**Two-axis ladling robot for cold-chamber aluminium die casting**

**Who needs it**
- Foundries where a worker still ladles metal by hand from the holding furnace to the shot sleeve. The work is hot and dangerous, and shot weight varies.

**What it must do**
- Take metal from the furnace, carry it level and pour it into the sleeve.
- Payload: 6 kg of metal. The first customers pour 1.5 kg shots; larger ladles follow.
- At least 1.8 m sideways between dip and pour, within a 250 mm band of height.
- At least 400 mm down into the furnace, as the metal level falls.
- Find the metal surface at every dip. Stop before the arm itself touches metal.
- Cycle of 10 s or less, without waiting for the machine.

**Where it works**
- Beside melt at about 700 °C, with radiant heat, splashes and dust, in three shifts.
- On our customers' stands: four M16 studs, 416 mm apart across and 85 mm in depth, the front pair 86 mm behind the stand's front face. The furnace lies below the stand's top.
- No deeper than 750 mm from front to back, ladle included.
- No heavier than 280 kg, for the workshop hoist.
- Single-phase 220 V, 1.67 kVA.

**Safety and signals**
- Emergency stop and cell gate in two channels, PL d to ISO 13849-1.
- The arm holds its place when power fails.
- Exchanges "die closed", "start" and "shot" with the casting machine.

**Business**
- 300 a year.
- Works cost of €8,000 or less. Tooling must pay back at this volume.

## Design

**What the brief asks of two axes**

The ladle's pivot must cross 1.8 m almost level, then drop 400 mm. The ladle must stay level meanwhile and tilt only to fill, meter and pour. The worst accident is a ladle caught on the furnace or sleeve while its drive pushes.

**1. One motor draws the whole path**

A single swinging arm of 1.75 m would keep a 1.8 m crossing within 250 mm of height, but it cannot then drop into the furnace. Separate shoulder and elbow motors can, at the price of a third servo axis, with one motor out on the arm. I choose a six-bar linkage. A 220 mm crank drives a coupler, which is steered by a 197 mm rocker and moves the forearm. The main arm (730 mm) and the forearm (1,155 mm) follow.

Over 122° of crank the wrist moves 2.08 m sideways. Up to the furnace it stays within 190 mm of height; then it falls 475 mm.

**2. Arm drive**

At the bottom of the dip the wrist falls about 20 mm per degree of crank, or 1.13 m per radian. The forearm hangs nearly upright and falls with it. With 6 kg of metal and about 16 kg of forearm, ladle and holder, that is 22 × 9.81 × 1.13 = 244 N m. Main arm, coupler and counterweight bring it to an estimated 300 N m.

A 1 kW servo motor gives 3.18 N m × 153 × 0.8 = 390 N m through a 153:1 cycloidal reducer. The peak is held to the reducer's 1,030 N m. A counterweight of about 22 kg on the main arm's tail takes some 55 N m off the crank in the dip, and about 100 N m as the elbow rises.

Two M12 screws at about 55 kN each clamp the crank on its 52 mm shaft: 0.15 × 110 kN × 52 mm = 860 N m by friction. A key takes the rest.

**3. The ladle motor stays in the cabinet**

A motor and reducer at the wrist would weigh 8 kg. They would add 8 × 9.81 × 1.13 = 89 N m to the crank, which uses up the arm drive's margin, and they would hang over the melt. So the drive sits behind the shoulder, and a shaft and two 08B chains reach the wrist. All four sprockets have 14 teeth, so the ladle keeps its angle to the horizon while its motor stands still.

A full ladle needs at most about 9 kg × 9.81 × 0.143 m = 13 N m. The 0.75 kW motor with its 121:1 reducer gives 165 N m rated, and the controller holds it to 60. Chains, keys and shafts are still sized for the 230 N m peak; the wrist bearings are to be checked after such a jam. At the 28.5 mm pitch radius the peak makes 8.1 kN, in chain that breaks at 17.8 kN.

**4. Links in layers, to stay within 750 mm**

Counted forward from the plate's face, crank and rocker lie at 53 to 103 mm, the forearm's body at 54 to 96, and the main arm's beam with its chain cover at 138 to 217. The elbow can therefore pass in front of the stand. Its cap clears the stand's face by only 4 mm.

**5. Materials follow stiffness, weight and tooling**

- **Front plate:** grey iron, sand-cast. One casting holds the seats for arm reducer and shoulder housing, ribs and gear case. A weldment would need many pieces, stress relief and the same boring.
- **Main arm:** ductile iron, since the chain squeezes it off-centre.
- **Forearm:** A356, because its weight loads the crank directly. It is a channel 90 mm wide with 8 mm walls. A snagged ladle pushes with 230 / 0.143 = 1.6 kN. That bends the forearm to about 50 MPa, both beside the coupler pin and where the walls thin to 4 mm for a spanner. The chain's 8.1 kN, which presses the forearm together off-centre, brings the thin walls to about 90 MPa. How far the ladle, 130 mm in front, then twists this open channel is still to be tested. In free torsion its 210 N m would make 210,000 × 6 / 4,400 = 286 MPa of shear where the thin walls pass a window, about three times the yield in shear. Unless a sum with the covers clears it, these need enough screws to close the channel into a stiff box; without the windows it would still be 157 MPa.
- **Coupler and arm cover:** A356, sand-cast.
- **Crank and rocker:** C45, flame-cut and milled.
- **Shafts and link pins:** 42CrMo4, turned; the shoulder, elbow and pin seats are ground.
- **Housing:** 1.5 mm DC01, punched or laser-cut, and bent.

At 300 a year the cost aim rules out die-casting and stamping tools. Sand patterns and sheet programs cost little and are easy to change. It also favours two motors on one combined drive unit.

**6. Heat and melt at the wrist**

The wrist has bearings rated to 250 °C, with steel shields, and a fluoroelastomer seal toward the melt. Mica washers separate ladle and holder. The ladle is cast iron with a refractory wash.

Three insulated rods run along the forearm: a common one, one for level and one for over-dip. The over-dip rod is set back 25 mm, so it trips about 34 mm before the wrist housing is wet. Current loops out to each rod and back, so a broken wire also stops the arm.

**7. Stopping**

Both motors have spring-applied brakes. Sensors slow the crank 10° before each end of its range and stop it 1.5° beyond. Acetal buffers lie further on and are changed after a hit. Emergency stop, pendant and gate act through a two-channel safety relay. It first calls a braked stop; 0.5 s later it cuts torque, the contactor and the brakes' supply.

**Bought parts**

Servo motors, reducers, bearings, seals, chains, turnbuckles, sensors, conduit, drive unit and switchgear.

**Leads that move, and leads that don't**

- Motor, brake and encoder leads stay in the cabinet.
- Only the six-core probe lead moves. It runs through stainless conduit, loops over the elbow to a plug on the main arm, and loops again at the shoulder.

**Order of assembly**

1. Plate, gussets and floor plate on the foot; crank seal and limit sensors.
2. Arm reducer with crank shaft and buffers, from behind; adapter, motor, crank.
3. Shoulder housing and drive bracket.
4. Forearm, built aside with its chain, joined to the main arm; then the rocker on the shoulder shaft.
5. Shoulder shaft into its housing; rear bearing and locknut.
6. Ladle drive from behind, while the arm is open; arm chain, levelling, cover.
7. Coupler on its three pins; holder, ladle, probes.
8. Inner panel, shell, rear panel, hood.

**Service**

The ladle comes off with two bolts. Turnbuckles set chain tension and ladle level. The probe lead changes without opening a drive.

**Check against the brief**

| Target | Verdict |
|---|---|
| 6 kg payload | Missed with the ladle fitted, which holds 1.25 l, or 3 kg brim-full. Links and drives are sized for 6 kg; a 6 kg ladle is still to be designed |
| 1.5 kg shots | To be tested; estimated 1.7 kg at the metering tilt, which must be steeper to shed 0.2 kg |
| 1.8 m crossing | Met: 1.9 m even from the top of the dip |
| 250 mm band | Met: 190 mm |
| 400 mm dip | Met: 475 mm. The first 258 mm drift 148 mm sideways, so the furnace opening must allow for it, and for 28 mm more below; customers are still to be asked |
| Surface found, arm kept dry | To be tested |
| 10 s cycle | Planned moves take 8.0 s, and the 30°/s hold near both ends adds at most 32 / 30 = 1.1 s; to be tested with metal |
| Heat, three shifts | To be tested, with splashes and dust, above all wrist bearings and chain tension. Their life at 8,640 cycles a day, one every 10 s, has to be calculated |
| Stand | Met: slots at 416 × 85 mm for the four M16 studs. The 4 mm at the elbow needs a flat stand face, with the foot set flush with it |
| 750 mm depth | Met: 659 mm |
| 280 kg | Met: 230 kg nominal; adding up the pieces gives 245 |
| 1.67 kVA | To be tested. Arm 803 W and ladle 34 W, over 0.8, plus 120 W of control come to about 1.2 kW; motor and drive losses, power factor and peaks are open. Even before losses the power factor must reach 0.7; if the drive unit falls short, it needs power factor correction |
| PL d | Two channels and a PL e relay; the whole function is to be validated |
| Holds without power | Brakes fitted; to be tested. The arm's must hold 300 / 153 = 2 N m, a rating yet to be specified |
| Machine signals | Met: three signals and two gate channels, at two poles each, take 10 of the socket's 12 |
| 300 a year | Not shown. No process needs a hard die, but machine hours and the patterns' payback must be worked out |
| €8,000 | Not costed. Two motors, one drive unit, sand castings and untooled sheet serve it |

design.py (build123d, millimetres) builds the pieces and their assembly, and ends with product, the parts list, where each made piece names the folder of its shop programs. Its other words: bodies: what moves as one, the first standing still; joins: how the copies of a body hold; joints: a tree, each at 0 in the pose drawn; loops: pins that close a linkage; couples: gears, screws, belts and cables; cables: drawn only; order: each copy with the way it comes from, and how far; show: about six seconds of the product at work; stands: false if it is held, hung or bolted down; mounted: what a wall, door or bench holds; yearly: how many are made in a year; spec: the ratings, loads, sizes and flows of such a product; drives: what moves each axis; tools: tool points with their payload; unit: two parts of one bought reducer or screw. Part 1 of 4:

FILE: design.py
"""Two-axis servo ladling robot for cold-chamber die casting, 6 kg size.

A crank drives a six-bar linkage that carries the ladle level and then down into the furnace.
A second drive tilts the ladle through two chains with equal sprockets.
Links and round pieces have Z along their pivots, toward the front; a "level" is a distance in front of the plate's face.
"""

import cmath
import math
from functools import cache
from itertools import accumulate
from typing import NamedTuple

from build123d import *


# ---------------------------------------------------------------- general sizes
PITCH = {3: 0.5, 4: 0.7, 5: 0.8, 6: 1, 8: 1.25, 10: 1.5, 12: 1.75, 16: 2}
LEAD_IN = 0.5  # chamfer on shafts, spigots and seats
SLIP = 0.04  # clearance of a spigot, taken off the shaft
SLIDE = 0.03  # clearance of a hub or bearing ring that is slid on and then clamped, taken off the shaft
RING_PRESS = 0.015  # interference of an outer ring that no cap holds
DRAFT, STOCK = 1.5, 3  # on castings
EDGE_BREAK = 0.4  # on cut edges that a hand meets; cut in the programs and not drawn
SHEET, BEND_R = 1.5, 1.5
UP, DOWN = (0, 0, 1), (0, 0, -1)


class Holes(NamedTuple):
    """Like holes: their mouths, the way into the metal, diameter and depth (of the thread, if tapped), and a counterbore."""

    name: str
    at: list
    way: tuple
    d: float
    depth: float
    tap: bool = False
    through: bool = False
    sink: tuple = (0, 0)
    pitch: float = 0
    drill_to: float = 0

    @property
    def lead(self):
        return self.pitch or PITCH[self.d]

    @property
    def drilled(self):
        """Depth of the full diameter of the drill."""
        return self.drill_to or self.depth + (3 * self.lead if self.tap and not self.through else 0)


class Turned(NamedTuple):
    """A round piece from z = start: (diameter, to z) for each step outside and in the bore."""

    start: float
    outside: list
    bore: list = []
    edge: float = LEAD_IN

    @property
    def end(self):
        return self.outside[-1][1]

    def contour(self, inside=False):
        """(radius, z) along the steps, with a lead-in on each edge that stands out."""
        steps, way, points = (self.bore, -1, []) if inside else (self.outside, 1, [])
        for k, (d, top) in enumerate(steps):
            r, bottom = d / 2, steps[k - 1][1] if k else self.start
            for z, other, inward in ((bottom, k - 1, 1), (top, k + 1, -1)):
                step = way * (r - steps[other][0] / 2) if 0 <= other < len(steps) else r
                c = min(self.edge, step) if r and step > 0 else 0
                points += [(r - way * c, z), (r, z + inward * c)][::inward] if c else [(r, z)]
        points = points or [(0, self.start), (0, self.end)]
        return [p for k, p in enumerate(points) if not k or math.dist(p, points[k - 1]) > 1e-6]


def polar(r, degrees):
    return cmath.rect(r, math.radians(degrees))


def xy(p):
    return p.real, p.imag


def heading(a, b):
    return math.degrees(cmath.phase(b - a))


def ring_of(circle, count, z, start=0, centre=0j):
    return [(*xy(centre + polar(circle / 2, start + 360 * k / count)), z) for k in range(count)]


# ---------------------------------------------------------------- linkage, in the plate's plane (x, height above the foot's underside)
CRANK_AXIS, SHOULDER = complex(0, 199), complex(52, 517)
CRANK_L, ROCKER_L, ARM_L, FOREARM_L = 220, 197, 730, 1155
COUPLER_TAIL, COUPLER_L, ELBOW_TO_PIN = 137, 600, 262
CRANK_ANGLE = 95.4
ARM_RANGE = (-72, 50)  # back to the furnace, forward to the shot sleeve
FILL_TILT, METER_TILT, POUR_TILT = -50, -35, 100  # against the horizon


def meet(a, to_a, b, to_b, side):
    """The pivot that lies to_a from a and to_b from b, left (1) or right (-1) of the line between them."""
    span = abs(b - a)
    along = (to_a**2 - to_b**2 + span**2) / (2 * span)
    return a + (b - a) / span * complex(along, side * math.sqrt(to_a**2 - along**2))


def linkage(turn=0):
    """Rocker pin, crank pin, forearm pin, elbow and wrist, with the crank turned from its place."""
    crank_pin = CRANK_AXIS + polar(CRANK_L, CRANK_ANGLE + turn)
    rocker_pin = meet(SHOULDER, ROCKER_L, crank_pin, COUPLER_TAIL, -1)
    forearm_pin = crank_pin + (crank_pin - rocker_pin) * COUPLER_L / COUPLER_TAIL
    elbow = meet(SHOULDER, ARM_L, forearm_pin, ELBOW_TO_PIN, 1)
    return rocker_pin, crank_pin, forearm_pin, elbow, elbow + (forearm_pin - elbow) * FOREARM_L / ELBOW_TO_PIN


ROCKER_PIN, CRANK_PIN, FOREARM_PIN, ELBOW, WRIST = linkage()
ROCKER_ANGLE, COUPLER_ANGLE = heading(SHOULDER, ROCKER_PIN), heading(CRANK_PIN, FOREARM_PIN)
ARM_ANGLE, FOREARM_ANGLE = heading(SHOULDER, ELBOW), heading(WRIST, ELBOW)


# ---------------------------------------------------------------- drives
class Reducer(NamedTuple):
    """A two-stage cycloidal reducer, its output face at level."""

    level: float
    d: float
    spigot: float
    rear_spigot: float
    circle: float
    screw: float
    nose: float
    front: float
    flange: float
    output_d: float
    output_circle: float
    output_screw: float

    @property
    def seat(self):
        return self.level - self.nose - self.front

    @property
    def back(self):
        return self.seat - self.flange


SIZE_40 = Reducer(2, 190, 160, 150, 175, 8, 10, 20, 24, 128, 92, 12)
SIZE_20 = Reducer(-99, 145, 124, 110, 133, 6, 9, 14, 20, 100, 66, 8)
ARM_RATIO, LADLE_RATIO = 153, 121
CASE_SCREWS, OUTPUT_SCREWS, CASE_START = 8, 6, 22.5
REDUCER_REAR, OUTPUT_PILOT, ADAPTER_T, O_RING_AT = 22, 40, 44, 36
# Grease goes in at the adapter's nipple, through the gears, and out at the top of the case's output side, whose plug is taken out for that.
# A relief valve holds the room to 0.3 bar. The input seal lies against a shoulder, and a groove drains the motor's register
INPUT_SEAL, INPUT_SEAL_AT, SEAL_SHOULDER_D, GREASE_ROOM, GREASE_AT = (30, 47, 7), 14, 40, 64, 17.5
MOTOR_REGISTER, WEEP_ENDS, WEEP_W = 4, ((0, -28), (0, -46)), 8
OUTLET_D, OUTLET_L, OUTLET_AT = 8, 8, 7  # DIN 906 M8 x 1, so far behind the case's seat
# Servo motors with the 80 mm flange: spigot 70, four holes on 90, shaft 19 x 35
MOTOR_W, MOTOR_SPIGOT, MOTOR_CIRCLE, MOTOR_FLANGE, MOTOR_SHAFT, MOTOR_SHAFT_L = 80, 70, 90, 10, 19, 35
ARM_MOTOR_L, LADLE_MOTOR_L, ENCODER_L, MOTOR_PLUG_H = 190, 175, 35, 58
GEAR_L, GEAR_SCREW_SEAT = 70, 63
SENSOR_D, SENSOR_STOP, SENSOR_BACK, SENSOR_SEAT = 12, (17, 4), 26, (22, 1)  # M12 x 1 with a stop collar

# ---------------------------------------------------------------- plate and foot
PLATE_W, PLATE_TOP, PLATE_T, PLATE_R, PLATE_WEB, PLATE_RIM = 490, 988, 28, 30, 8, 16
FOOT_T, FOOT_FRONT, FOOT_BACK, FOOT_R = 30, -16, 198, 2
FOOT_W = PLATE_W - 4  # its flame-cut sides stay clear of the shell, which laps them
CASE_H, CASE_WALL, CASE_R = 50, 10, 18  # the raised gear case
CASE_LOW, CASE_HIGH = (-150, 86, 112, 295), (-96, 177, 200, 611)
CRANK_HUB_D, SHOULDER_HUB_D, REDUCER_ROOM = 196, 180, 154
CRANK_SEAL, CRANK_HOLE = (55, 72, 8), 60
HOUSING_D, HOUSING_FLANGE, HOUSING_CIRCLE, HOUSING_FLANGE_T = 110, 180, 162, 12
EYE_X, EYE_RIB, EYE_BOSS, EDGE_Y = 68, 24, 44, 14
GUSSET_X, GUSSET_Z, GUSSET_T, GUSSET_L, GUSSET_H = 164, 65, 25, 120, 70
SIDE_SCREW_Z = (928, 717, 485, 230, 60)
TOP_SCREW_X, LEAD_ENTRY, LEAD_ENTRY_D = 188, (93, 648), 18
PANEL_W, PANEL_Z, PANEL_T = 486, (620, 955), 4
FOOT_SCREW_X, FOOT_DOWEL_X, GUSSET_SCREW_Y = (-210, -70, 70, 210), (-120, 120), (75, 120)
FOOT_SLOTS, FOOT_SLOT = [(x, y) for x in (-208, 208) for y in (70, 155)], (40, 18)  # for M16
FOOT_WINDOW, FLOOR_PLATE = (-138, 45, 138, 174), (-149, 33, 149, 186)  # the plate closes the window
FLOOR_SCREWS = [(x, y) for x in (-141, 141) for y in (41, 178)]
HALF, CASE_FLOOR = PLATE_W / 2, CASE_H - CASE_WALL
PANEL_SCREWS = [(side * (HALF - PLATE_RIM / 2), z) for side in (-1, 1) for z in (650, 900)]

PLATE_FRONT_HOLES = [
    Holes("gusset screws", [(x, GUSSET_Z, 0) for x in (-GUSSET_X, GUSSET_X)], DOWN, 13.5, PLATE_T, through=True, sink=(20, 14)),
    Holes("lead's entry", [(*LEAD_ENTRY, 0)], DOWN, LEAD_ENTRY_D, PLATE_WEB, through=True),
    Holes("accessories", [(-200, 161, 0), (-200, 121, 0), (162, 112, 0)], DOWN, 10, PLATE_WEB, tap=True, through=True),
    Holes("spare", [(-32, 72, 0), (28, 72, 0), (35, 619, 0), (93, 619, 0)], DOWN, 5, 10, tap=True),
]
PLATE_REAR_HOLES = [
    Holes("arm reducer", ring_of(SIZE_40.circle, CASE_SCREWS, -PLATE_T, CASE_START, CRANK_AXIS), UP, 8, 16, tap=True),
    Holes("shoulder housing", ring_of(HOUSING_CIRCLE, 6, -PLATE_T, 0, SHOULDER), UP, 8, 20, tap=True),
    Holes("inner panel", [(x, z, -PLATE_T) for x, z in PANEL_SCREWS], UP, 6, 13, tap=True),
]
PLATE_EDGE_HOLES = [
    *[Holes("shell", [(side * HALF, z, -EDGE_Y) for z in SIDE_SCREW_Z], (-side, 0, 0), 5, 10, tap=True) for side in (-1, 1)],
    Holes("shell top", [(x, PLATE_TOP, -EDGE_Y) for x in (-TOP_SCREW_X, TOP_SCREW_X)], (0, -1, 0), 5, 10, tap=True),
    Holes("lifting eye", [(EYE_X, PLATE_TOP, -EDGE_Y)], (0, -1, 0), 16, 30, tap=True),
    Holes("foot", [(x, FOOT_T, -EDGE_Y) for x in FOOT_SCREW_X], (0, 1, 0), 12, 28, tap=True),
]
PLATE_DOWELS = Holes("dowels", [(x, FOOT_T, -EDGE_Y) for x in FOOT_DOWEL_X], (0, 1, 0), 10, 18)
FOOT_HOLES = Holes(
    "plate and gussets", [(x, EDGE_Y, 0) for x in FOOT_SCREW_X] + [(x, y, 0) for x in (-GUSSET_X, GUSSET_X) for y in GUSSET_SCREW_Y], UP, 13.5, FOOT_T,
    through=True, sink=(20, 13)
)
FOOT_LEVELLING = Holes(
    "levelling screws", [(side * x, y, 0) for side in (-1, 1) for x, y in ((192, 42), (170, 182))], UP, 10, FOOT_T, tap=True, through=True
)
# Both dowels are pressed into the plate. In the foot one finds a reamed hole, the other a slot that points at it
FOOT_DOWEL = Holes("dowel", [(FOOT_DOWEL_X[0], EDGE_Y, FOOT_T)], DOWN, PLATE_DOWELS.d, 16)
DOWEL_SLOT_W, DOWEL_SLOT_PLAY = PLATE_DOWELS.d + SLIP, 3
DOWEL_SLOT_ENDS = [(FOOT_DOWEL_X[1] + side * DOWEL_SLOT_PLAY, EDGE_Y) for side in (-1, 1)]
FLOOR_HOLES = Holes("floor plate", [(*p, FOOT_T) for p in FLOOR_SCREWS], DOWN, 4, 9, tap=True)
GUSSET_OUTLINE = [(0, 0), (GUSSET_L, 0), (GUSSET_L, 35), (40, GUSSET_H), (0, GUSSET_H)]
GUSSET_HOLES = [
    Holes("plate", [(0, GUSSET_Z - FOOT_T, GUSSET_T / 2)], (1, 0, 0), 12, 25, tap=True),
    Holes("foot", [(y - PLATE_T, 0, GUSSET_T / 2) for y in GUSSET_SCREW_Y], (0, 1, 0), 12, 27, tap=True),
]

# ---------------------------------------------------------------- housing (x, y back from the plate's face, z up from the foot's underside)
SHELL_FRONT, SHELL_BACK, SHELL_STRIP, SHELL_LOW, SHELL_FLOOR = 1, 378.5, 86, 5, 60
SHELL_SIDE_TOP, SHELL_FLANGE = 952, 22
SHELL_X = HALF + SHEET
HOOD_FRONT, HOOD_BACK, HOOD_LOW, HOOD_TOP, HOOD_R, HOOD_GAP = 74, 380, 922, 1096, 30, 0.05
HOOD_X = SHELL_X + HOOD_GAP  # inside
HOOD_SCREW_Y, HOOD_SCREW_Z, PORT_Y, PORT_ARCH = (97, 229, 361), 933, 320, 22
LOUVRE_L, LOUVRE_W, LOUVRE_H, LOUVRE_PITCH = 102, 11, 5, 24
HOOD_LOUVRES = [(y, 973 + LOUVRE_PITCH * k) for y in (162, 292) for k in range(4)]
VENT_AT, VENT_SIZE, VENT_H, BOX_FLANGE, VENT_FLANGE_R = (208, 559), (156, 166), 26, 16, 14
MAT_T, MAT_SQUEEZE = 15, 0.5  # the filter mat in the vent box
VENT_LOUVRES = [(0, LOUVRE_PITCH * (k - 2.5)) for k in range(6)]
PLUG_BOX_AT, PLUG_BOX_SIZE, PLUG_BOX_H = (233, 167), (103, 114), 60
BOX_SCREW = 10  # from the wall
VENT_SCREWS = [(u * (VENT_SIZE[0] / 2 + BOX_SCREW), v * (VENT_SIZE[1] / 2 + BOX_SCREW)) for u, v in ((1, 0), (0, 1), (-1, 0), (0, -1))]
PLUG_BOX_SCREWS = [(u * (PLUG_BOX_SIZE[0] / 2 + BOX_SCREW), v * (PLUG_BOX_SIZE[1] / 2 + BOX_SCREW)) for u, v in ((1, 0), (0, 1), (-1, 0))]
SPARE_HOLES = [(195, 273), (285, 273)]
FAN_W, FAN_T, FAN_HOLE, FAN_PITCH = 120, 38, 112, 105
FAN_SCREWS = [(u * FAN_PITCH / 2, v * FAN_PITCH / 2) for u in (-1, 1) for v in (-1, 1)]
PANEL_HOLE = 22.5  # IEC 60947-5-1 cut-out, for switches and round sockets
# Inlet and signal socket are angled M23 receptacles that face down, their mouths at the connector box's open bottom
SOCKET_D, SOCKET_H, SOCKET_L, SOCKET_PITCH = 23, 30, 33, 48
INLET_AT, SIGNAL_AT = [(PLUG_BOX_AT[0] + side * SOCKET_PITCH / 2, PLUG_BOX_AT[1] - PLUG_BOX_SIZE[1] / 2 + SOCKET_L) for side in (-1, 1)]
PORT_AT = (PORT_Y, HOOD_SCREW_Z)
REAR_SCREWS = [(side * (SHELL_X - 14), z) for side in (-1, 1) for z in (100, 370, 640, 905)]
MAIN_SWITCH_AT, STOP_AT, SWITCH_BACK = (170, 400), (260, 820), 45  # in the left wall, so that the rear panel comes off freely
COLLAR_H, CLEAR_4, CLEAR_5 = 1.3, 4.5, 5.5
SHELL_SLOT, HOOD_SLOT = (13, CLEAR_5), (12, CLEAR_4)  # for their screws: upright in the walls, crosswise on top
SHELL_SIDE_SLOTS, SHELL_TOP_SLOTS = [(EDGE_Y, z) for z in SIDE_SCREW_Z], [(-TOP_SCREW_X, EDGE_Y), (TOP_SCREW_X, EDGE_Y)]
SHELL_COLLARS = {
    -1: [(y, HOOD_SCREW_Z) for y in HOOD_SCREW_Y],
    1: [
        *[(y, HOOD_SCREW_Z) for y in HOOD_SCREW_Y],
        *[(y + u, z + v) for (y, z), screws in ((VENT_AT, VENT_SCREWS), (PLUG_BOX_AT, PLUG_BOX_SCREWS)) for u, v in screws],
    ],
}
SHELL_HOLES = {
    -1: [(PANEL_HOLE, [MAIN_SWITCH_AT, STOP_AT])],
    1: [(CLEAR_4, SPARE_HOLES + [(VENT_AT[0] + u, VENT_AT[1] + v) for u, v in FAN_SCREWS]), (PANEL_HOLE, [INLET_AT, SIGNAL_AT, PORT_AT]), (FAN_HOLE, [VENT_AT])],
}
SHELL_TOP_HOLES = [(17, [(EYE_X, EDGE_Y)])]
REAR_TRAY_W = PLATE_W - 2
REAR_FLOOR = SHELL_FLOOR - 2  # underside
REAR_LIP_Y, REAR_LIP_LOW = FOOT_BACK + 1, FOOT_T - 4

# ---------------------------------------------------------------- electrics on the inner panel (x, height)
DRIVE_AT, DRIVE_SIZE, DRIVE_EARS = (25, 860), (250, 180, 170), [(u * 133, v * 70) for u in (-1, 1) for v in (-1, 1)]
RESISTOR_AT, RESISTOR_SIZE, RESISTOR_EARS = (200, 850), (40, 140, 20), [(0, -78), (0, 78)]
FILTER_AT, FILTER_SIZE, FILTER_EARS = (175, 690), (52, 70, 40), [(0, -43), (0, 43)]
RAIL_AT, RAIL_L, RAIL_EARS = (-90, 690), 270, [(-123, 0), (123, 0)]  # IEC 60715 rail, 35 x 7.5
SUPPLY_X, SUPPLY_SIZE = -180, (40, 125, 113)
CONTACTOR_X, CONTACTOR_SIZE = -125, (45, 77, 86)
BREAKER_X, BREAKER_SIZE = -75, (36, 85, 70)
TERMINAL_X, TERMINAL_SIZE = -32, (32, 50, 42)
SAFETY_X, SAFETY_SIZE = 8, (45, 102, 120)
BOARD_AT, BOARD_SIZE, BOARD_T, BOARD_LIFT, BOARD_PLUG_H = (-175, 860), (90, 110), 1.6, 6, 10
BOARD_HOLES = [(u * (BOARD_SIZE[0] / 2 - 5), v * (BOARD_SIZE[1] / 2 - 5)) for u in (-1, 1) for v in (-1, 1)]
BOARD_PLUGS = {"supply": (-20, -48), "probes": (15, -48), "control": (-18, 48), "machine": (20, 48)}
EARTH_AT, REAR_EARTH_AT, SHELL_EARTH_AT, HOOD_EARTH_AT, EARTH_STUD_L = (100, 700), (110, 400), (195, 228), (215, 345), 14
BAR_AT, BAR_SIZE, BAR_EARS, BAR_WAYS = (124, 748), (62, 12, 12), [(-37, 0), (37, 0)], range(-25, 26, 10)  # the earth bar; its screws miss the plate's rib
DRIVE_EARTH, RESISTOR_EARTH, FILTER_EARTH, UNIT_STUD_L = (113, 0), (0, -50), (0, 15), 10  # each unit's earth terminal, from the middle of its lid
EAR_T, STANDOFF_HOLE = 2, 4.2
UNITS = ((DRIVE_AT, DRIVE_EARS), (RESISTOR_AT, RESISTOR_EARS), (FILTER_AT, FILTER_EARS), (BAR_AT, BAR_EARS))
PANEL_TAPS = Holes(
    "equipment", [(x + u, z + v, 0) for (x, z), ears in (*UNITS, (RAIL_AT, RAIL_EARS)) for u, v in ears], UP, 4, PANEL_T, tap=True, through=True
)
PANEL_GLAND = Holes("probe lead", [(*LEAD_ENTRY, 0)], UP, 12, PANEL_T, tap=True, through=True, pitch=1.5)
PANEL_STANDOFFS = Holes("standoffs", [(BOARD_AT[0] + u, BOARD_AT[1] + v, 0) for u, v in BOARD_HOLES], UP, STANDOFF_HOLE, PANEL_T, through=True)

# ---------------------------------------------------------------- crank, rocker, coupler and their pins
LINK_BACK, LINK_FRONT, CLAMP_FRONT = 53, 99, 103
CRANK_SHAFT_D, CRANK_SHAFT_END, CRANK_FLANGE_D, CRANK_FLANGE_T = 52, 110, 146, 20
CLAMP_W, CLAMP_L, CLAMP_R, CLAMP_CAP_L, CLAMP_GAP, CLAMP_SCREW_Y = 116, 40, 3, 48, 1, 42
CRANK_END_R, CRANK_WAIST = 32, (98, 14)
CRANK_POCKET, CRANK_POCKET_W, CRANK_POCKET_DEPTH = ((70, -22), (150, -14)), 26, 25
CRANK_KEY, KEY, HOLDER_KEY = (16, 10, 36, 6), (8, 7, 32, 4), (8, 7, 45, 4)  # DIN 6885 A: width, height, length, depth in the shaft
CLAMP_MID = (LINK_BACK + CLAMP_FRONT) / 2
CAP_KEYWAY = (CRANK_KEY[0], 0, CRANK_KEY[2] + 3, CRANK_KEY[1] - CRANK_KEY[3] + 0.3)
ROCKER_HUB_D, ROCKER_END_R, ROCKER_W, ROCKER_BLEND = 114, 34, 56, 60
ROCKER_BEARING, ROCKER_HOLE, ROCKER_GAP = (55, 90, 18), 82, 7  # 6011
ROCKER_SHOULDER = LINK_BACK + ROCKER_BEARING[2]
COUPLER_W, COUPLER_BACK, COUPLER_FRONT, HUB_D, HUB_BACK, HUB_FRONT = 70, 130, 168, 90, 102, 175
COUPLER_WALL, COUPLER_POCKETS = 10, ((52, 296), (304, 548))
BEARING = (25, 52, 15)  # 6205
PIVOT_FLOOR, PIVOT_HOLE = 110, 44
PIN_D, PIN_HEAD, PIN_SEAT, PIN_END, PIN_PRESS = 30, (36, 6), 64, 182.5, 0.04
CAP_SPIGOT, CAP_CIRCLE, CAP_NOTCH = 4, 82, 8
CAP_TURNS = {-COUPLER_TAIL: 35, 0: 80, COUPLER_L: 45}  # the screws' angle at each pivot of the coupler
PIVOT_FLOAT = dict(zip(CAP_TURNS, (0.5, 0, 0.5)))  # the crank's pivot locates the coupler; the other bearings float so far each way
PIVOT_TOP = HUB_FRONT - CAP_SPIGOT
SPACER_L = PIVOT_TOP - PIVOT_FLOOR - 2 * BEARING[2]

CRANK_KNEE = complex(CRANK_WAIST[0], -CLAMP_W / 2)
CRANK_TANGENT = meet(CRANK_KNEE, math.sqrt(abs(CRANK_L - CRANK_KNEE) ** 2 - CRANK_END_R**2), CRANK_L, CRANK_END_R, -1)
# Toward each end of its range the crank's leading flank covers two sensors. From the first on, the drive is held to 30 degrees a second, whatever
# was taught and wherever its zero lies; from 118 it could stop there in 9.8 degrees, with 20 ms to react. The second stops it, in 1.3
SLOW_AHEAD, LIMIT_OVER, STOP_OVER = 10, 1.5, 3.5
RIGHT_FLANK = CRANK_KNEE + 0.4 * (CRANK_TANGENT - CRANK_KNEE)
LIMIT_FLANKS = {LIMIT_OVER: (RIGHT_FLANK, complex(135, CRANK_WAIST[1])), -SLOW_AHEAD: (RIGHT_FLANK, complex(115, CRANK_WAIST[1]))}
LIMITS = [
    CRANK_AXIS + flank * polar(1, CRANK_ANGLE + end + side * over)
    for over, flanks in LIMIT_FLANKS.items() for flank, end, side in zip(flanks, ARM_RANGE, (-1, 1))
]
LIMIT_HOLES = Holes("limit sensors", [(*xy(p), CASE_FLOOR) for p in LIMITS], UP, SENSOR_D, CASE_WALL, tap=True, through=True, sink=SENSOR_SEAT, pitch=1)
# Further on, a buffer at either end of the gap in the shaft's flange meets a lug in the plate. It yields at about 19 kN, 1,200 N m at the crank,
# and takes some 25 J a degree; the links are free for 8 degrees more at the furnace and 3.5 at the sleeve. It is changed after a hit
STOP_LUG, STOP_LUG_R, STOP_LUG_BACK, STOP_GAP_R, STOP_CORNER = (255, 285), 57, 4, 55, 4.5
STOP_GAP = [lug - (CRANK_ANGLE + 180 + end + side * STOP_OVER) for lug, end, side in zip(STOP_LUG, ARM_RANGE[::-1], (1, -1))]
BUFFER_R, BUFFER_W, BUFFER_H, BUFFER_L, BUFFER_FLOOR = 64.5, 13, CRANK_FLANGE_T - 0.5, 18, 4
BUFFER_HOLE = Holes("screw", [(0, 0, BUFFER_L)], DOWN, CLEAR_4, BUFFER_L, through=True, sink=(7.5, BUFFER_L - BUFFER_FLOOR))
BUFFER_TAPS = [
    Holes(
        "buffer", [(*xy(complex(BUFFER_R, side * BUFFER_L) * polar(1, angle)), SIZE_40.level + CRANK_FLANGE_T / 2)], (*xy(polar(1, angle + side * 90)), 0), 4,
        8, tap=True
    )
    for angle, side in zip(STOP_GAP, (-1, 1))
]

CRANK_FLANGE = SIZE_40.level + CRANK_FLANGE_T
CRANK_SHAFT = Turned(
    SIZE_40.level - 4, [(OUTPUT_PILOT - SLIP, SIZE_40.level), (CRANK_FLANGE_D, CRANK_FLANGE), (CRANK_SEAL[0], LINK_BACK), (CRANK_SHAFT_D, CRANK_SHAFT_END)],
    edge=1
)
CRANK_SHAFT_HOLES = Holes("reducer", ring_of(SIZE_40.output_circle, OUTPUT_SCREWS, CRANK_FLANGE, 30), DOWN, 13.5, CRANK_FLANGE_T, through=True)
CRANK_CLAMP_HOLES = Holes("clamp", [(CLAMP_GAP / 2, y, CLAMP_MID) for y in (-CLAMP_SCREW_Y, CLAMP_SCREW_Y)], (1, 0, 0), 12, 27, tap=True)
CRANK_CAP_HOLES = Holes(
    "clamp", [(-CLAMP_CAP_L, y, CLAMP_MID) for y in (-CLAMP_SCREW_Y, CLAMP_SCREW_Y)], (1, 0, 0), 13.5, CLAMP_CAP_L - CLAMP_GAP / 2, through=True,
    sink=(20, 15)
)
LINK_PIN = Turned(
    PIN_SEAT - PIN_HEAD[1],
    [(PIN_HEAD[0], PIN_SEAT), (PIN_D + PIN_PRESS, LINK_FRONT - 0.5), (BEARING[0] - SLIDE, PIVOT_TOP - 3), (22.6, PIVOT_TOP), (BEARING[0], PIN_END)]
)
# Through this ring the pin's nut clamps the pin in its link
PIN_RING = Turned(LINK_FRONT, [(PIVOT_HOLE - 4, PIVOT_FLOOR - 2), (32, PIVOT_FLOOR)], [(25.2, PIVOT_FLOOR)])
INNER_SPACER = Turned(0, [(32, SPACER_L)], [(25.2, SPACER_L)])
OUTER_SPACER = Turned(0, [(BEARING[1] - 0.2, SPACER_L)], [(PIVOT_HOLE, SPACER_L)])
COUPLER_HOLES = Holes(
    "caps", [p for x, turn in CAP_TURNS.items() for p in ring_of(CAP_CIRCLE, 4, HUB_FRONT + PIVOT_FLOAT[x], turn, complex(x, 0))], DOWN, 4, 10, tap=True
)


class Cap(NamedTuple):
    """A red cap on a bearing: its thickness, the radius of its edge, the depth of its room and the height of its screws' seats."""

    t: float
    r: float
    room: float
    seat: float

    @property
    def body(self):
        return Turned(-CAP_SPIGOT, [(BEARING[1] - SLIP, 0), (HUB_D, self.t)], [(PIVOT_HOLE, self.room), (0, self.t)])

    @property
    def holes(self):
        return Holes("screws", ring_of(CAP_CIRCLE, 4, self.seat), DOWN, CLEAR_4, self.seat, through=True)


PIVOT_CAP, ELBOW_CAP = Cap(22, 7, 16, 12), Cap(10, 3, 3, 5)  # the elbow's cap swings 4 in front of a stand that is flush with the foot

# ---------------------------------------------------------------- chain drive
CHAIN_PITCH, ROLLER_D, CHAIN_GAP, CHAIN_W, CHAIN_H = 12.7, 8.51, 7.75, 14.5, 11.8  # ISO 606 08B-1
TEETH, TOOTH_W, TOOTH_TIP_D, TOOTH_TAPER = 14, 7.2, 61, (6, 1.5)
TOOTH_SEAT_R, TOOTH_SEAT_ANGLE, TOOTH_FLANK_R = 4.35, 125, 20  # the gap of ISO 606, between its least (4.30, 133.6, 16.3) and its widest (4.44, 113.6, 25.6)
SPROCKET_HUB, HUB_LONG, HUB_SHORT, SPROCKET_NOSE = 40, 23, 13, (31, 2)  # from the teeth's middle; the nose bears on a bearing's inner ring
PITCH_R = CHAIN_PITCH / 2 / math.sin(math.pi / TEETH)
KEY_ANGLE, KEYWAY_W, KEYWAY_TO = -90, KEY[0] + SLIP, 15.8  # all keys of the chain drive point down when the ladle is level
ARM_CHAIN, FOREARM_CHAIN = 192, 72  # levels
SHAFT_D, SHAFT_BODY, RING_L, WASHER_T = 25, 28, 10, 4
JOURNAL_D, SPROCKET_L, KEY_OFFSET = SHAFT_D - SLIDE, HUB_LONG + HUB_SHORT, (HUB_LONG - HUB_SHORT) / 2
THIN_BEARING, THIN_PRESS = (25, 42, 17), 0.025  # NA4905, pressed into a ground seat
THIN_SEAT = ARM_CHAIN - HUB_LONG - THIN_BEARING[2]
SHAFT_SHORT = 0.5  # the end washers clamp the hubs, not the shaft
SHAFT_FRONT = ARM_CHAIN + HUB_SHORT - SHAFT_SHORT
SPROCKET = Turned(
    -HUB_LONG, [(SPROCKET_NOSE[0], SPROCKET_NOSE[1] - HUB_LONG), (SPROCKET_HUB, -TOOTH_W / 2), (TOOTH_TIP_D, TOOTH_W / 2), (SPROCKET_HUB, HUB_SHORT)],
    [(SHAFT_D, HUB_SHORT)]
)
SHAFT_RING = Turned(0, [(32, RING_L)], [(SHAFT_D + 0.05, RING_L)])
WASHER_D, WASHER_HOLE, WASHER_SINK = 33, 6.6, 13.44  # ISO 10642 M6
# Each loop is a length of chain round each sprocket, and a turnbuckle in each strand: 95 long in the arm, 101 in the forearm, each 7 more or less.
# Turned alike they set the tension, 300 N (a warm forearm adds 10 N a kelvin); turned against each other they level the cup, by up to a tooth
ARM_LINKS, FOREARM_LINKS = (57, 57), (81, 99)  # round shoulder and elbow; round wrist and elbow
BUCKLE_BODY, BUCKLE_AF, BUCKLE_D = 36, 10, 6  # a chain runs less than 100 each way, so its turnbuckles never meet a sprocket

# ---------------------------------------------------------------- main arm and shoulder
ARM_W, ARM_BACK, ARM_FRONT, ARM_COVER_TOP, ARM_WALL, COVER_WALL = 95, 138, 172, 217, 8, 5
SHOULDER_HUB_BACK, ELBOW_HUB_BACK, ARM_PARTING, PAD_L = 103, 108, ARM_BACK + ARM_WALL, 72
ARM_HUBS = ((0, SHOULDER_HUB_BACK), (ARM_L, ELBOW_HUB_BACK))
TAIL_ANGLE, TAIL_L, TAIL_W, TAIL_BACK, TAIL_FRONT = -6.5, 257, 70, 126, 168
WEIGHT_D, WEIGHT_BACK, WEIGHT_FRONT, WEIGHT_ALONG, WEIGHT_FLAT = 218, 110, 186, -207, 105
WEIGHT_HOLE_ANGLE, WEIGHT_HOLE_SPAN, WEIGHT_HOLE_D, WEIGHT_HOLE_FLOOR, WEIGHT_CREST = 49.5, 86, 28, 72, 107.5
WEIGHT_SCREW_X, WEIGHT_MID = (-16, 16), (TAIL_BACK + TAIL_FRONT) / 2
ARM_POCKETS, COVER_POST_X = ((92, 243), (267, 463), (487, 618)), (80, 255, 475, 630)
COVER_DOWEL_X, *COVER_SCREW_X = COVER_POST_X  # the screws lie beyond the plate's edge, where a driver reaches them from behind
COVER_DOWEL_D, COVER_DOWEL_L = 6, 20
BREATHER_X, BREATHER_LEVEL, BREATHER_D = 532, 152, 8
SPARE_X, SPARE_LEVEL = (63, 77), 150
DRAIN_X, DRAIN_Y, DRAIN_D = (118, 590), -16, 6
# The probe lead is clipped along the arm's rear face, where it has a plug
LEAD_D, LEAD_Y, LEAD_HIGH, LEAD_CLIP_REACH, LEAD_PLUG_D, LEAD_PLUG_L = 4, 30, 9, 13, 15, 90
LEAD_PLUG_X, LEAD_LEVEL = COVER_POST_X[2], ARM_BACK - LEAD_HIGH
LEAD_CLIP_X = [x for x in COVER_POST_X if x != LEAD_PLUG_X]
SHOULDER_D, SHOULDER_FLANGE, SHOULDER_CIRCLE, SHOULDER_SEAT, SHOULDER_HOLLOW, HOLLOW_D = 55, 82, 69, 164, 36, 32
SHOULDER_BEARING, SHOULDER_SEAL, SHOULDER_NUT = (55, 90, 23), (65, 90, 8), (55, 2, 75, 12.5)  # 32011
SHOULDER_FRONT_CONE, SHOULDER_REAR_CONE = 38, -43  # levels of their outer faces
ELBOW_D, ELBOW_BEARING, ELBOW_SEAL, ELBOW_NUT, ELBOW_HOLE = 50, (50, 80, 20), (55, 80, 8), (50, 1.5, 70, 12.5), 72  # 32010
ELBOW_REAR_CONE, ELBOW_FRONT_CONE, ELBOW_PILOT, ELBOW_CIRCLE = 116, 166, 42, 62
PIN_NUT = (25, 1.5, 38, 8.2)
BRACKET_FRONT = -PLATE_T - HOUSING_FLANGE_T
HOUSING_END, BRACKET_FLANGE = BRACKET_FRONT - 6, BRACKET_FRONT - HOUSING_FLANGE_T
DRIVE_FLANGE_D, DRIVE_FLANGE_T, DRIVE_PILOT_L, CAM_SHOULDER_D = 84, 12, 3, 46
# The cam's lobe comes under the pour sensor when the cup has run dry. It is set at that tilt, by a key through the bracket
POUR_SENSOR_ANGLE, POUR_END_TILT, POUR_SENSOR_GAP = 90, 93, 2
CAM_D, CAM_T, LOBE_R, LOBE_W, LOBE_ROOT = 58, 15, 50, 30, 4
GREASE_WAY_R, SHOULDER_WAIST = 50, 81


def on_tail(along, across, level):
    return (*xy(complex(along, across) * polar(1, TAIL_ANGLE)), level)


ARM_FRONT_HOLES = Holes("shoulder shaft", ring_of(SHOULDER_CIRCLE, 6, SHOULDER_SEAT, 30), DOWN, 6, 13, tap=True)
ARM_REAR_HOLES = [
    Holes("cover", [(x, 0, ARM_BACK) for x in COVER_SCREW_X], UP, CLEAR_5, ARM_FRONT - ARM_BACK, through=True, sink=(10, 14)),
    Holes("lead clips", [(x, LEAD_Y - LEAD_CLIP_REACH, ARM_BACK) for x in COVER_POST_X], UP, 4, 9, tap=True),
    Holes("drains", [(x, DRAIN_Y, ARM_BACK) for x in DRAIN_X], UP, DRAIN_D, ARM_WALL, through=True),
]
ELBOW_GREASE = Holes(  # to the room between the elbow's bearings
    "grease", [(ARM_L, -ARM_W / 2, (ELBOW_REAR_CONE + ELBOW_FRONT_CONE) / 2)], (0, 1, 0), 6, 8, tap=True, drill_to=(ARM_W - ELBOW_HOLE) / 2 + 1
)
ARM_EDGE_HOLES = [
    Holes("breather", [(BREATHER_X, ARM_W / 2, BREATHER_LEVEL)], (0, -1, 0), BREATHER_D, ARM_WALL + 2, through=True),
    Holes(
        "counterweight", [on_tail(WEIGHT_ALONG + x, -TAIL_W / 2, WEIGHT_MID) for x in WEIGHT_SCREW_X], on_tail(0, 1, 0), 13.5, TAIL_W, through=True,
        sink=(20, 14)
    ),
    Holes("spare", [(x, ARM_W / 2, SPARE_LEVEL) for x in SPARE_X], (0, -1, 0), 4, 8, tap=True),
]
COVER_HOLES = Holes("screws", [(x, 0, ARM_FRONT) for x in COVER_SCREW_X], UP, 5, 13, tap=True)
ARM_DOWEL = Holes("cover's dowel", [(COVER_DOWEL_X, 0, ARM_FRONT)], DOWN, COVER_DOWEL_D, 12)
COVER_DOWEL = Holes("dowel", [(COVER_DOWEL_X, 0, ARM_FRONT)], UP, COVER_DOWEL_D + 0.2, 12)
COUNTERWEIGHT = Turned(WEIGHT_BACK, [(WEIGHT_D, WEIGHT_FRONT)], edge=1)
WEIGHT_HOLES = Holes("tail", [(x, -WEIGHT_FLAT, WEIGHT_MID) for x in WEIGHT_SCREW_X], (0, 1, 0), 12, 28, tap=True)
WEIGHT_LIFT_HOLES = Holes(
    "lifting",
    [(*xy(complex(WEIGHT_D / 2, y) * polar(1, WEIGHT_HOLE_ANGLE)), (WEIGHT_BACK + WEIGHT_FRONT) / 2) for y in (-WEIGHT_HOLE_SPAN / 2, WEIGHT_HOLE_SPAN / 2)],
    (*xy(-polar(1, WEIGHT_HOLE_ANGLE)), 0), 12, WEIGHT_D / 2 - WEIGHT_HOLE_FLOOR + 20, tap=True, sink=(WEIGHT_HOLE_D, WEIGHT_D / 2 - WEIGHT_HOLE_FLOOR)
)
SHOULDER_SHAFT = Turned(
    SHOULDER_REAR_CONE - 16,
    [(SHOULDER_D, SHOULDER_REAR_CONE), (52, SHOULDER_REAR_CONE + 4), (SHOULDER_D - SLIDE, SHOULDER_SEAT), (SHOULDER_FLANGE, SHOULDER_SEAT + 10)],
    [(SHOULDER_HOLLOW, THIN_SEAT), (THIN_BEARING[1] - THIN_PRESS, SHOULDER_SEAT + 10)]
)
SHOULDER_SHAFT_HOLES = Holes("arm", ring_of(SHOULDER_CIRCLE, 6, SHOULDER_SHAFT.end, 30), DOWN, 6.6, SHOULDER_SHAFT.end - SHOULDER_SEAT, through=True)
SHOULDER_HOUSING = Turned(
    HOUSING_END, [(HOUSING_D - SLIP, BRACKET_FRONT), (HOUSING_FLANGE, -PLATE_T), (HOUSING_D - 0.1, CASE_H)],
    [
        (SHOULDER_BEARING[1], SHOULDER_REAR_CONE + SHOULDER_BEARING[2]), (SHOULDER_WAIST, SHOULDER_FRONT_CONE - SHOULDER_BEARING[2]),
        (SHOULDER_BEARING[1], CASE_H)
    ]
)
HOUSING_HOLES = Holes("plate", ring_of(HOUSING_CIRCLE, 6, BRACKET_FRONT), UP, 9, HOUSING_FLANGE_T, through=True)
SHOULDER_MID = (SHOULDER_FRONT_CONE + SHOULDER_REAR_CONE) / 2
SHOULDER_GREASE = [  # from a nipple under the flange, past the rear cup, to the room between the bearings; the plate's bore covers the last hole
    Holes(
        "grease nipple", [(0, -HOUSING_FLANGE / 2, BRACKET_FRONT + HOUSING_FLANGE_T / 2)], (0, 1, 0), 6, 8, tap=True,
        drill_to=HOUSING_FLANGE / 2 - GREASE_WAY_R
    ),
    Holes("grease plug", [(0, -GREASE_WAY_R, HOUSING_END)], UP, 5, 7, tap=True, drill_to=SHOULDER_MID + 8 - HOUSING_END),
    Holes("grease outlet", [(0, -HOUSING_D / 2, SHOULDER_MID)], (0, 1, 0), 3, (HOUSING_D - SHOULDER_WAIST) / 2 + 1, through=True),
]
SEAL_SLEEVE = Turned(SHOULDER_FRONT_CONE, [(SHOULDER_SEAL[0], LINK_BACK)], [(SHOULDER_D + 0.05, LINK_BACK)])
ROCKER_SPACER = Turned(0, [(SHOULDER_SEAL[0], ROCKER_GAP)], [(SHOULDER_D + 0.05, ROCKER_GAP)])
DRIVE_BRACKET = Turned(
    SIZE_20.seat, [(SIZE_20.d, BRACKET_FLANGE), (HOUSING_FLANGE, BRACKET_FRONT)],
    [(SIZE_20.spigot, SIZE_20.seat + SIZE_20.front + 1), (HOUSING_D, BRACKET_FRONT)]
)
DRIVE_HUB_BACK = SIZE_20.level - DRIVE_PILOT_L + WASHER_T  # the shaft's rear washer lies in the pilot
DRIVE_HUB_FRONT = DRIVE_HUB_BACK + SPROCKET_L
CAM_BACK, POUR_SENSOR_LEVEL = DRIVE_HUB_FRONT - CAM_T, DRIVE_HUB_FRONT - CAM_T / 2
BRACKET_HOLES = [
    Holes("plate", ring_of(HOUSING_CIRCLE, 6, BRACKET_FLANGE), UP, 9, HOUSING_FLANGE_T, through=True),
    Holes("reducer", ring_of(SIZE_20.circle, CASE_SCREWS, SIZE_20.seat, CASE_START), UP, 6, 19, tap=True),
]
BRACKET_WALL = (SIZE_20.d - HOUSING_D) / 2 + 1
POUR_SENSOR_HOLE = Holes(
    "pour sensor", [(*xy(polar(SIZE_20.d / 2, POUR_SENSOR_ANGLE)), POUR_SENSOR_LEVEL)], (*xy(-polar(1, POUR_SENSOR_ANGLE)), 0), SENSOR_D, BRACKET_WALL,
    tap=True, through=True, sink=(SENSOR_SEAT[0], 2), pitch=1
)
SET_SCREW_ACCESS = Holes(
    "set screw's access", [(*xy(-polar(SIZE_20.d / 2, POUR_SENSOR_ANGLE)), POUR_SENSOR_LEVEL)], (*xy(polar(1, POUR_SENSOR_ANGLE)), 0), 8, BRACKET_WALL,
    through=True
)
DRIVE_FLANGE = Turned(
    SIZE_20.level - DRIVE_PILOT_L,
    [(OUTPUT_PILOT - SLIP, SIZE_20.level), (DRIVE_FLANGE_D, SIZE_20.level + DRIVE_FLANGE_T), (CAM_SHOULDER_D, CAM_BACK), (SPROCKET_HUB - SLIP, DRIVE_HUB_FRONT)],
    [(WASHER_D + 1, DRIVE_HUB_BACK), (SHAFT_D, DRIVE_HUB_FRONT)]
)
DRIVE_FLANGE_HOLES = Holes("reducer", ring_of(SIZE_20.output_circle, OUTPUT_SCREWS, SIZE_20.level + DRIVE_FLANGE_T, 30), DOWN, 9, DRIVE_FLANGE_T, through=True)
SET_SCREW_HOLE = Holes("set screw", [(-CAM_D / 2, 0, CAM_T / 2)], (1, 0, 0), 6, (CAM_D - SPROCKET_HUB) / 2 + 1, tap=True, through=True)
LADLE_SHAFT = Turned(DRIVE_HUB_BACK + SHAFT_SHORT, [(JOURNAL_D, DRIVE_FLANGE.end), (SHAFT_BODY, THIN_SEAT), (JOURNAL_D, SHAFT_FRONT)])
LADLE_SHAFT_KEYS = {DRIVE_HUB_BACK + SPROCKET_L / 2: KEY, ARM_CHAIN - KEY_OFFSET: KEY}


def adapter(reducer):
    """The motor adapter behind a reducer, its outer face at z = 0, with its two rings of holes, its grease inlet below and its relief port on top."""
    floor, seat, d = ADAPTER_T - REDUCER_REAR - 1, reducer.rear_spigot, reducer.d + 6
    motor_side = [(MOTOR_SPIGOT, MOTOR_REGISTER), (SEAL_SHOULDER_D, INPUT_SEAL_AT - INPUT_SEAL[2]), (INPUT_SEAL[1], INPUT_SEAL_AT), (GREASE_ROOM, floor)]
    body = Turned(0, [(d, ADAPTER_T)], [*motor_side, (seat, O_RING_AT - 1.4), (seat + 3.2, O_RING_AT + 1.4), (seat, ADAPTER_T)])
    case = Holes("reducer", ring_of(reducer.circle, CASE_SCREWS, 0, CASE_START), UP, 9 if reducer.screw == 8 else 6.6, ADAPTER_T, through=True)
    ports = [Holes("grease", [(0, side * d / 2, GREASE_AT)], (0, -side, 0), 6, 8, tap=True, drill_to=(d - GREASE_ROOM) / 2 + 1) for side in (-1, 1)]
    return body, case, Holes("motor", ring_of(MOTOR_CIRCLE, 4, 0, 45), UP, 6, 13, tap=True), *ports


# ---------------------------------------------------------------- forearm and wrist (x from the elbow, the wrist at -FOREARM_L)
FOREARM_W, FOREARM_BACK, FOREARM_FRONT, FOREARM_FLOOR, CHANNEL_W = 90, 54, 96, 90, 74
PIN_PAD_D, PIN_PAD_TOP, PIN_BOSS_D, POST_D = 86, LINK_FRONT, 40, 11
INSPECTION_X, INSPECTION_W, INSPECTION_SCREW_X, INSPECTION_SCREW_Y = (-1106, -482), 82, (-1094, -795, -494), 34
WINDOWS, WINDOW_W = ((-1075, -845), (-745, -515)), 50
BACK_COVER_SCREWS = [(-x, y) for x in (70, 325, 578, 830, 1085) for y in (-CAP_CIRCLE / 2, CAP_CIRCLE / 2)]
ELBOW_RING_TOP, ELBOW_HOUSING_BACK, WRIST_REAR_BACK, WRIST_FRONT_TOP, HOUSING_SPIGOT = 107, 30, 26, 117, 3
RING_D = 92  # of the elbow pivot's flange and the wrist housings
WRIST_SEAL = (32, 42, 7)
OIL_ANGLE, OIL_LEVEL, OIL_D = -75, 63, 6
# The channel's walls are milled, and relieved for a spanner at the turnbuckles. Two guides carry both strands of the chain clear of them
WALL_CUT_W, WALL_CUT_END, RELIEF_X, RELIEF_Y = 12, 10, (-672, -598), 41

WALL_CUTS = [  # the ends of each cut, and its wall
    *[((WALL_CUT_END - FOREARM_L, -WALL_CUT_END)[::side], side * CHANNEL_W / 2) for side in (-1, 1)],
    *[(RELIEF_X[::side], side * RELIEF_Y) for side in (-1, 1)],
]
GUIDE_X, GUIDE_L, GUIDE_BACK, GUIDE_FLOOR, GUIDE_SEAT, GUIDE_BOSS_D = (-795, -325), 40, 56, 62, 81, 24
GUIDE_W, GROOVE_W, GROOVE_FLARE = CHANNEL_W - 0.2, CHAIN_H + 0.6, (6, 1)
FOREARM_MID = 74
PROBE_X, PROBE_Y, PROBE_PITCH, PROBE_D, PROBE_L = -1212, 58, 25, 6, 537
PROBE_SETBACK = 25
TIP_D, TIP_L, TIP_CONE, TIP_END_D, TIP_THREAD = 12, 62, 20, 2, 14
PROBE_CLAMP_X, PROBE_CLAMP_L, PROBE_CLAMP_H, PROBE_CLAMP_W = -888, 70, 27, 76
SLEEVE_D, SLEEVE_COLLAR = 10, (13, 1.5)
SLEEVE_BORE = 6.3  # the rod slides in the pressed-in sleeve, cold or warm
ROD_Y = PROBE_Y - (SLEEVE_BORE - PROBE_D) / 2  # its knob presses the rod on the bottom of the bore
KNOB_D, KNOB_T, KNOB_STUD = 24, 12, 20
CONDUIT_D, CONDUIT_WALL, CONDUIT_X, CONDUIT_HIGH, CONDUIT_DROP_X, CONDUIT_BEND, CONDUIT_R = 14, 0.5, (-540, 60), 69, -472, 18, 42
RIB_FROM, RIB_COUNT, RIB_PITCH, RIB_H = -405, 50, 9, 1  # the conduit's corrugations
CONDUIT_LOW = FOREARM_W / 2 + CONDUIT_D / 2 + 4
CONDUIT_SLOPE = (CONDUIT_HIGH - CONDUIT_LOW - 2 * CONDUIT_R * (1 - math.cos(math.radians(CONDUIT_BEND)))) / math.sin(math.radians(CONDUIT_BEND))
FITTING_X, FITTING_AF, FITTING_L, FITTING_THREAD = -519, 30, 32, 20
ANGLE_T, ANGLE_W, ANGLE_L, ANGLE_H, ANGLE_HOLE = 2, 36, 38, 41, 20.5
ANGLE_SCREWS, CLIP_X, CLIP_REACH, CLIP_T, LEAD_CLIP_T = [(28, -11), (28, 11)], (-150, -12), 14, 3, 1
PROBE_CLAMP_SCREWS = [(-22, -PROBE_PITCH / 2), (22, PROBE_PITCH / 2)]
PROBE_LEVELS = (-PROBE_PITCH, 0, PROBE_PITCH)
TOP = FOREARM_W / 2

FOREARM_REAR_HOLES = [
    Holes("housings", [p for x in (0, -FOREARM_L) for p in ring_of(CAP_CIRCLE, 4, FOREARM_BACK, 0, complex(x, 0))], UP, 4, 12, tap=True),
    Holes("rear cover", [(x, y, FOREARM_BACK) for x, y in BACK_COVER_SCREWS], UP, 4, 9, tap=True),
    Holes("elbow pivot", ring_of(ELBOW_CIRCLE, 6, FOREARM_FLOOR, 30), UP, 6.6, FOREARM_FRONT - FOREARM_FLOOR, through=True),
    Holes("chain guides", [(x, 0, GUIDE_SEAT) for x in GUIDE_X], UP, 5, 9.5, tap=True, drill_to=11),
]
GUIDE_HOLE = Holes("screw", [(0, 0, GUIDE_BACK)], UP, CLEAR_5, GUIDE_SEAT - GUIDE_BACK, through=True, sink=(9.5, 8))
FOREARM_FRONT_HOLES = [
    Holes("wrist housing", ring_of(CAP_CIRCLE, 4, FOREARM_FRONT, 0, complex(-FOREARM_L, 0)), DOWN, 4, 12, tap=True),
    Holes(
        "inspection cover", [(x, y, FOREARM_FRONT) for x in INSPECTION_SCREW_X for y in (-INSPECTION_SCREW_Y, INSPECTION_SCREW_Y)], DOWN, 4,
        FOREARM_FRONT - FOREARM_FLOOR, tap=True, through=True
    ),
]
FOREARM_EDGE_HOLES = [
    Holes("probe clamp", [(PROBE_CLAMP_X + x, TOP, FOREARM_MID + z) for x, z in PROBE_CLAMP_SCREWS], (0, -1, 0), 5, 9.5, tap=True, through=True),
    Holes(
        "conduit", [(FITTING_X + x, TOP, FOREARM_MID + z) for x, z in ANGLE_SCREWS] + [(x, TOP, FOREARM_MID - CLIP_REACH) for x in CLIP_X], (0, -1, 0), 4,
        9.5, tap=True, through=True
    ),
    Holes("oil", [(*xy(polar(TOP, OIL_ANGLE)), OIL_LEVEL)], (*xy(-polar(1, OIL_ANGLE)), 0), OIL_D, 9.5, through=True),
]
ELBOW_PIVOT = Turned(
    FOREARM_FLOOR + 1,
    [
        (ELBOW_PILOT - SLIP, FOREARM_FRONT), (RING_D, ELBOW_RING_TOP), (ELBOW_SEAL[0], ELBOW_REAR_CONE), (ELBOW_D - SLIDE, ELBOW_FRONT_CONE - 3),
        (47.6, ELBOW_FRONT_CONE), (ELBOW_D, ELBOW_FRONT_CONE + 15)
    ],
    [(HOLLOW_D, THIN_SEAT - 1), (36, THIN_SEAT), (THIN_BEARING[1] - THIN_PRESS, ELBOW_FRONT_CONE + 15)]
)
ELBOW_PIVOT_HOLES = Holes("forearm", ring_of(ELBOW_CIRCLE, 6, FOREARM_FRONT, 30), UP, 6, ELBOW_RING_TOP - FOREARM_FRONT, tap=True, through=True)
ELBOW_BEARING_AT = FOREARM_CHAIN - HUB_LONG - BEARING[2]
ELBOW_SHAFT = Turned(ELBOW_BEARING_AT + SHAFT_SHORT, [(JOURNAL_D, FOREARM_CHAIN + HUB_SHORT), (SHAFT_BODY, THIN_SEAT), (JOURNAL_D, SHAFT_FRONT)])
ELBOW_SHAFT_KEYS = {FOREARM_CHAIN - KEY_OFFSET: KEY, ARM_CHAIN - KEY_OFFSET: KEY}
SPIGOT_IN = FOREARM_BACK + HOUSING_SPIGOT
ELBOW_HOUSING = Turned(
    ELBOW_HOUSING_BACK, [(HUB_D, FOREARM_BACK), (CHANNEL_W - SLIP, SPIGOT_IN)], [(BEARING[1], ELBOW_BEARING_AT + BEARING[2]), (PIVOT_HOLE, SPIGOT_IN)]
)
ELBOW_HOUSING_HOLES = Holes("screws", ring_of(CAP_CIRCLE, 4, ELBOW_HOUSING_BACK), UP, CLEAR_4, FOREARM_BACK - ELBOW_HOUSING_BACK, through=True)
WRIST_REAR_BEARING, WRIST_FRONT_BEARING = SPIGOT_IN - BEARING[2], FOREARM_CHAIN + HUB_LONG
WRIST_REAR_HOUSING = Turned(
    WRIST_REAR_BACK, [(RING_D, FOREARM_BACK), (CHANNEL_W - SLIP, SPIGOT_IN)],
    [(0, WRIST_REAR_BACK + 6), (PIVOT_HOLE, WRIST_REAR_BEARING - 0.5), (BEARING[1], SPIGOT_IN)]
)
WRIST_REAR_HOLES = Holes("screws", ring_of(CAP_CIRCLE, 4, WRIST_REAR_BACK), UP, CLEAR_4, FOREARM_BACK - WRIST_REAR_BACK, through=True, sink=(7.5, 7))
WRIST_FRONT_HOUSING = Turned(
    FOREARM_FRONT - HOUSING_SPIGOT, [(CHANNEL_W - SLIP, FOREARM_FRONT), (RING_D, WRIST_FRONT_TOP)],
    [(BEARING[1], WRIST_FRONT_BEARING + BEARING[2]), (WRIST_SEAL[1], WRIST_FRONT_TOP)]
)
WRIST_FRONT_HOLES = Holes("screws", ring_of(CAP_CIRCLE, 4, WRIST_FRONT_TOP), DOWN, CLEAR_4, WRIST_FRONT_TOP - FOREARM_FRONT, through=True, sink=(7.5, 5))

# ---------------------------------------------------------------- ladle and holder (from the wrist's axis)
HOLDER_BACK = WRIST_FRONT_BEARING + BEARING[2] + RING_L
HOLDER_HUB_D, HOLDER_HUB_TOP, HOLDER_FRONT, HOLDER_TOP, HOLDER_L, HOLDER_TIP, HOLDER_SINK = 46, 138, 176, 21, 56, 24, (36, 6)
CUP_X, CUP_LEVEL, CUP_R, CUP_WALL, CUP_CENTRE = 124, 207, 69, 6, -72
CUP_TOP, SPOUT_W, SPOUT_FLOOR, SPOUT_BLEND = 34, 50, -13, 22
REAR_RIM = [(52, CUP_TOP), (96, 22), (112, 5), (200, 0)]
FRONT_RIM = [(50, CUP_TOP), (62, 26), (88, -6), (200, -6)]
SPOUT_TIP = [(14, CUP_TOP), (-2, 12), (10, SPOUT_FLOOR - 1)]
NOTCH_W, NOTCH_Z = 46, -14
LUG_X, LUG_BACK, LUG_SCREW_X, LUG_SCREW_LEVEL = (10, 76), 136, (22, 46), 158
CUP_OUT, LOCK_WASHER = CUP_LEVEL - LUG_SCREW_LEVEL, (10.7, 16.6, 2)
HEAT_WASHER = (10.5, 22, 2)  # mica, between lug and holder
LUG_UNDER = HOLDER_TOP + HEAT_WASHER[2]
LUG_SEAT_W, LUG_STOCK = 22, 2  # the bolts' seat is cast proud, and milled flush with the lug
HOLDER_HOLES = Holes("ladle", [(x, HOLDER_TOP, LUG_SCREW_LEVEL) for x in LUG_SCREW_X], (0, -1, 0), 10, 17, tap=True)
LUG_HOLES = Holes("holder", [(x - CUP_X, CUP_OUT, CUP_TOP) for x in LUG_SCREW_X], DOWN, 11, CUP_TOP - LUG_UNDER, through=True)
HOLDER_FLOOR = HOLDER_FRONT - HOLDER_SINK[1]
WRIST_SHAFT = Turned(WRIST_REAR_BEARING, [(JOURNAL_D, SPIGOT_IN), (31, FOREARM_CHAIN - HUB_SHORT), (JOURNAL_D, HOLDER_FLOOR - SHAFT_SHORT)])
WRIST_SHAFT_KEYS = {FOREARM_CHAIN + KEY_OFFSET: KEY, (HOLDER_BACK + HOLDER_FLOOR) / 2: HOLDER_KEY}
FOOT_Z = CUP_R - CUP_CENTRE - WRIST.imag  # the ladle's bottom is the lowest point


def end_holes(shaft, rear=True):
    """The M6 holes for the end washers of a chain shaft."""
    return [Holes("end screw", [(0, 0, z)], way, 6, 19, tap=True) for z, way in ((shaft.end, DOWN), (shaft.start, UP))[: 1 + rear]]


# ================================================================ features
def section(points):
    """A closed section (radius, z), to be revolved about Z."""
    with BuildSketch(Plane.XZ) as sketch:
        Polygon(*points, align=None)
    return sketch.sketch


def turn(body):
    revolve(section(body.contour() + body.contour(inside=True)[::-1]), Axis.Z)


def seats(holes):
    """Where the heads of the screws bear in these holes."""
    return [Location(Plane(Vector(p) + Vector(holes.way) * holes.sink[1], z_dir=-Vector(holes.way))) for p in holes.at]


def drill(*sets):
    for holes in sets:
        steps = [holes.sink] * bool(holes.sink[0]) + [(holes.d, holes.depth)]
        if holes.drilled > holes.depth:
            steps.append((holes.d - holes.lead, holes.drilled))
        for d, depth in steps:
            with Locations(*[Location(Plane(p, z_dir=holes.way)) for p in holes.at]):
                Cylinder(d / 2, depth, align=(Align.CENTER, Align.CENTER, Align.MIN), mode=Mode.SUBTRACT)


def bore(x, y, start, steps):
    """A stepped bore along Z through (x, y), with its lead-ins."""
    body = Turned(start, steps, steps)
    points = [(0, start), *body.contour(inside=True)]
    room = section(points + [(0, body.end)] if points[-1][0] else points[:-1])
    revolve(Pos(x, y) * room, Axis((x, y, 0), UP), mode=Mode.SUBTRACT)


def rounded(x0, y0, x1, y1, r):
    with BuildSketch() as sketch:
        with Locations(((x0 + x1) / 2, (y0 + y1) / 2)):
            RectangleRounded(x1 - x0, y1 - y0, r) if r else Rectangle(x1 - x0, y1 - y0)
    return sketch.sketch


def slot(a, b, width):
    with BuildSketch() as sketch:
        SlotCenterPoint(((a[0] + b[0]) / 2, (a[1] + b[1]) / 2), b, width)
    return sketch.sketch


def discs(d, *centres):
    with BuildSketch() as sketch:
        with Locations(*(centres or [(0, 0)])):
            Circle(d / 2)
    return sketch.sketch
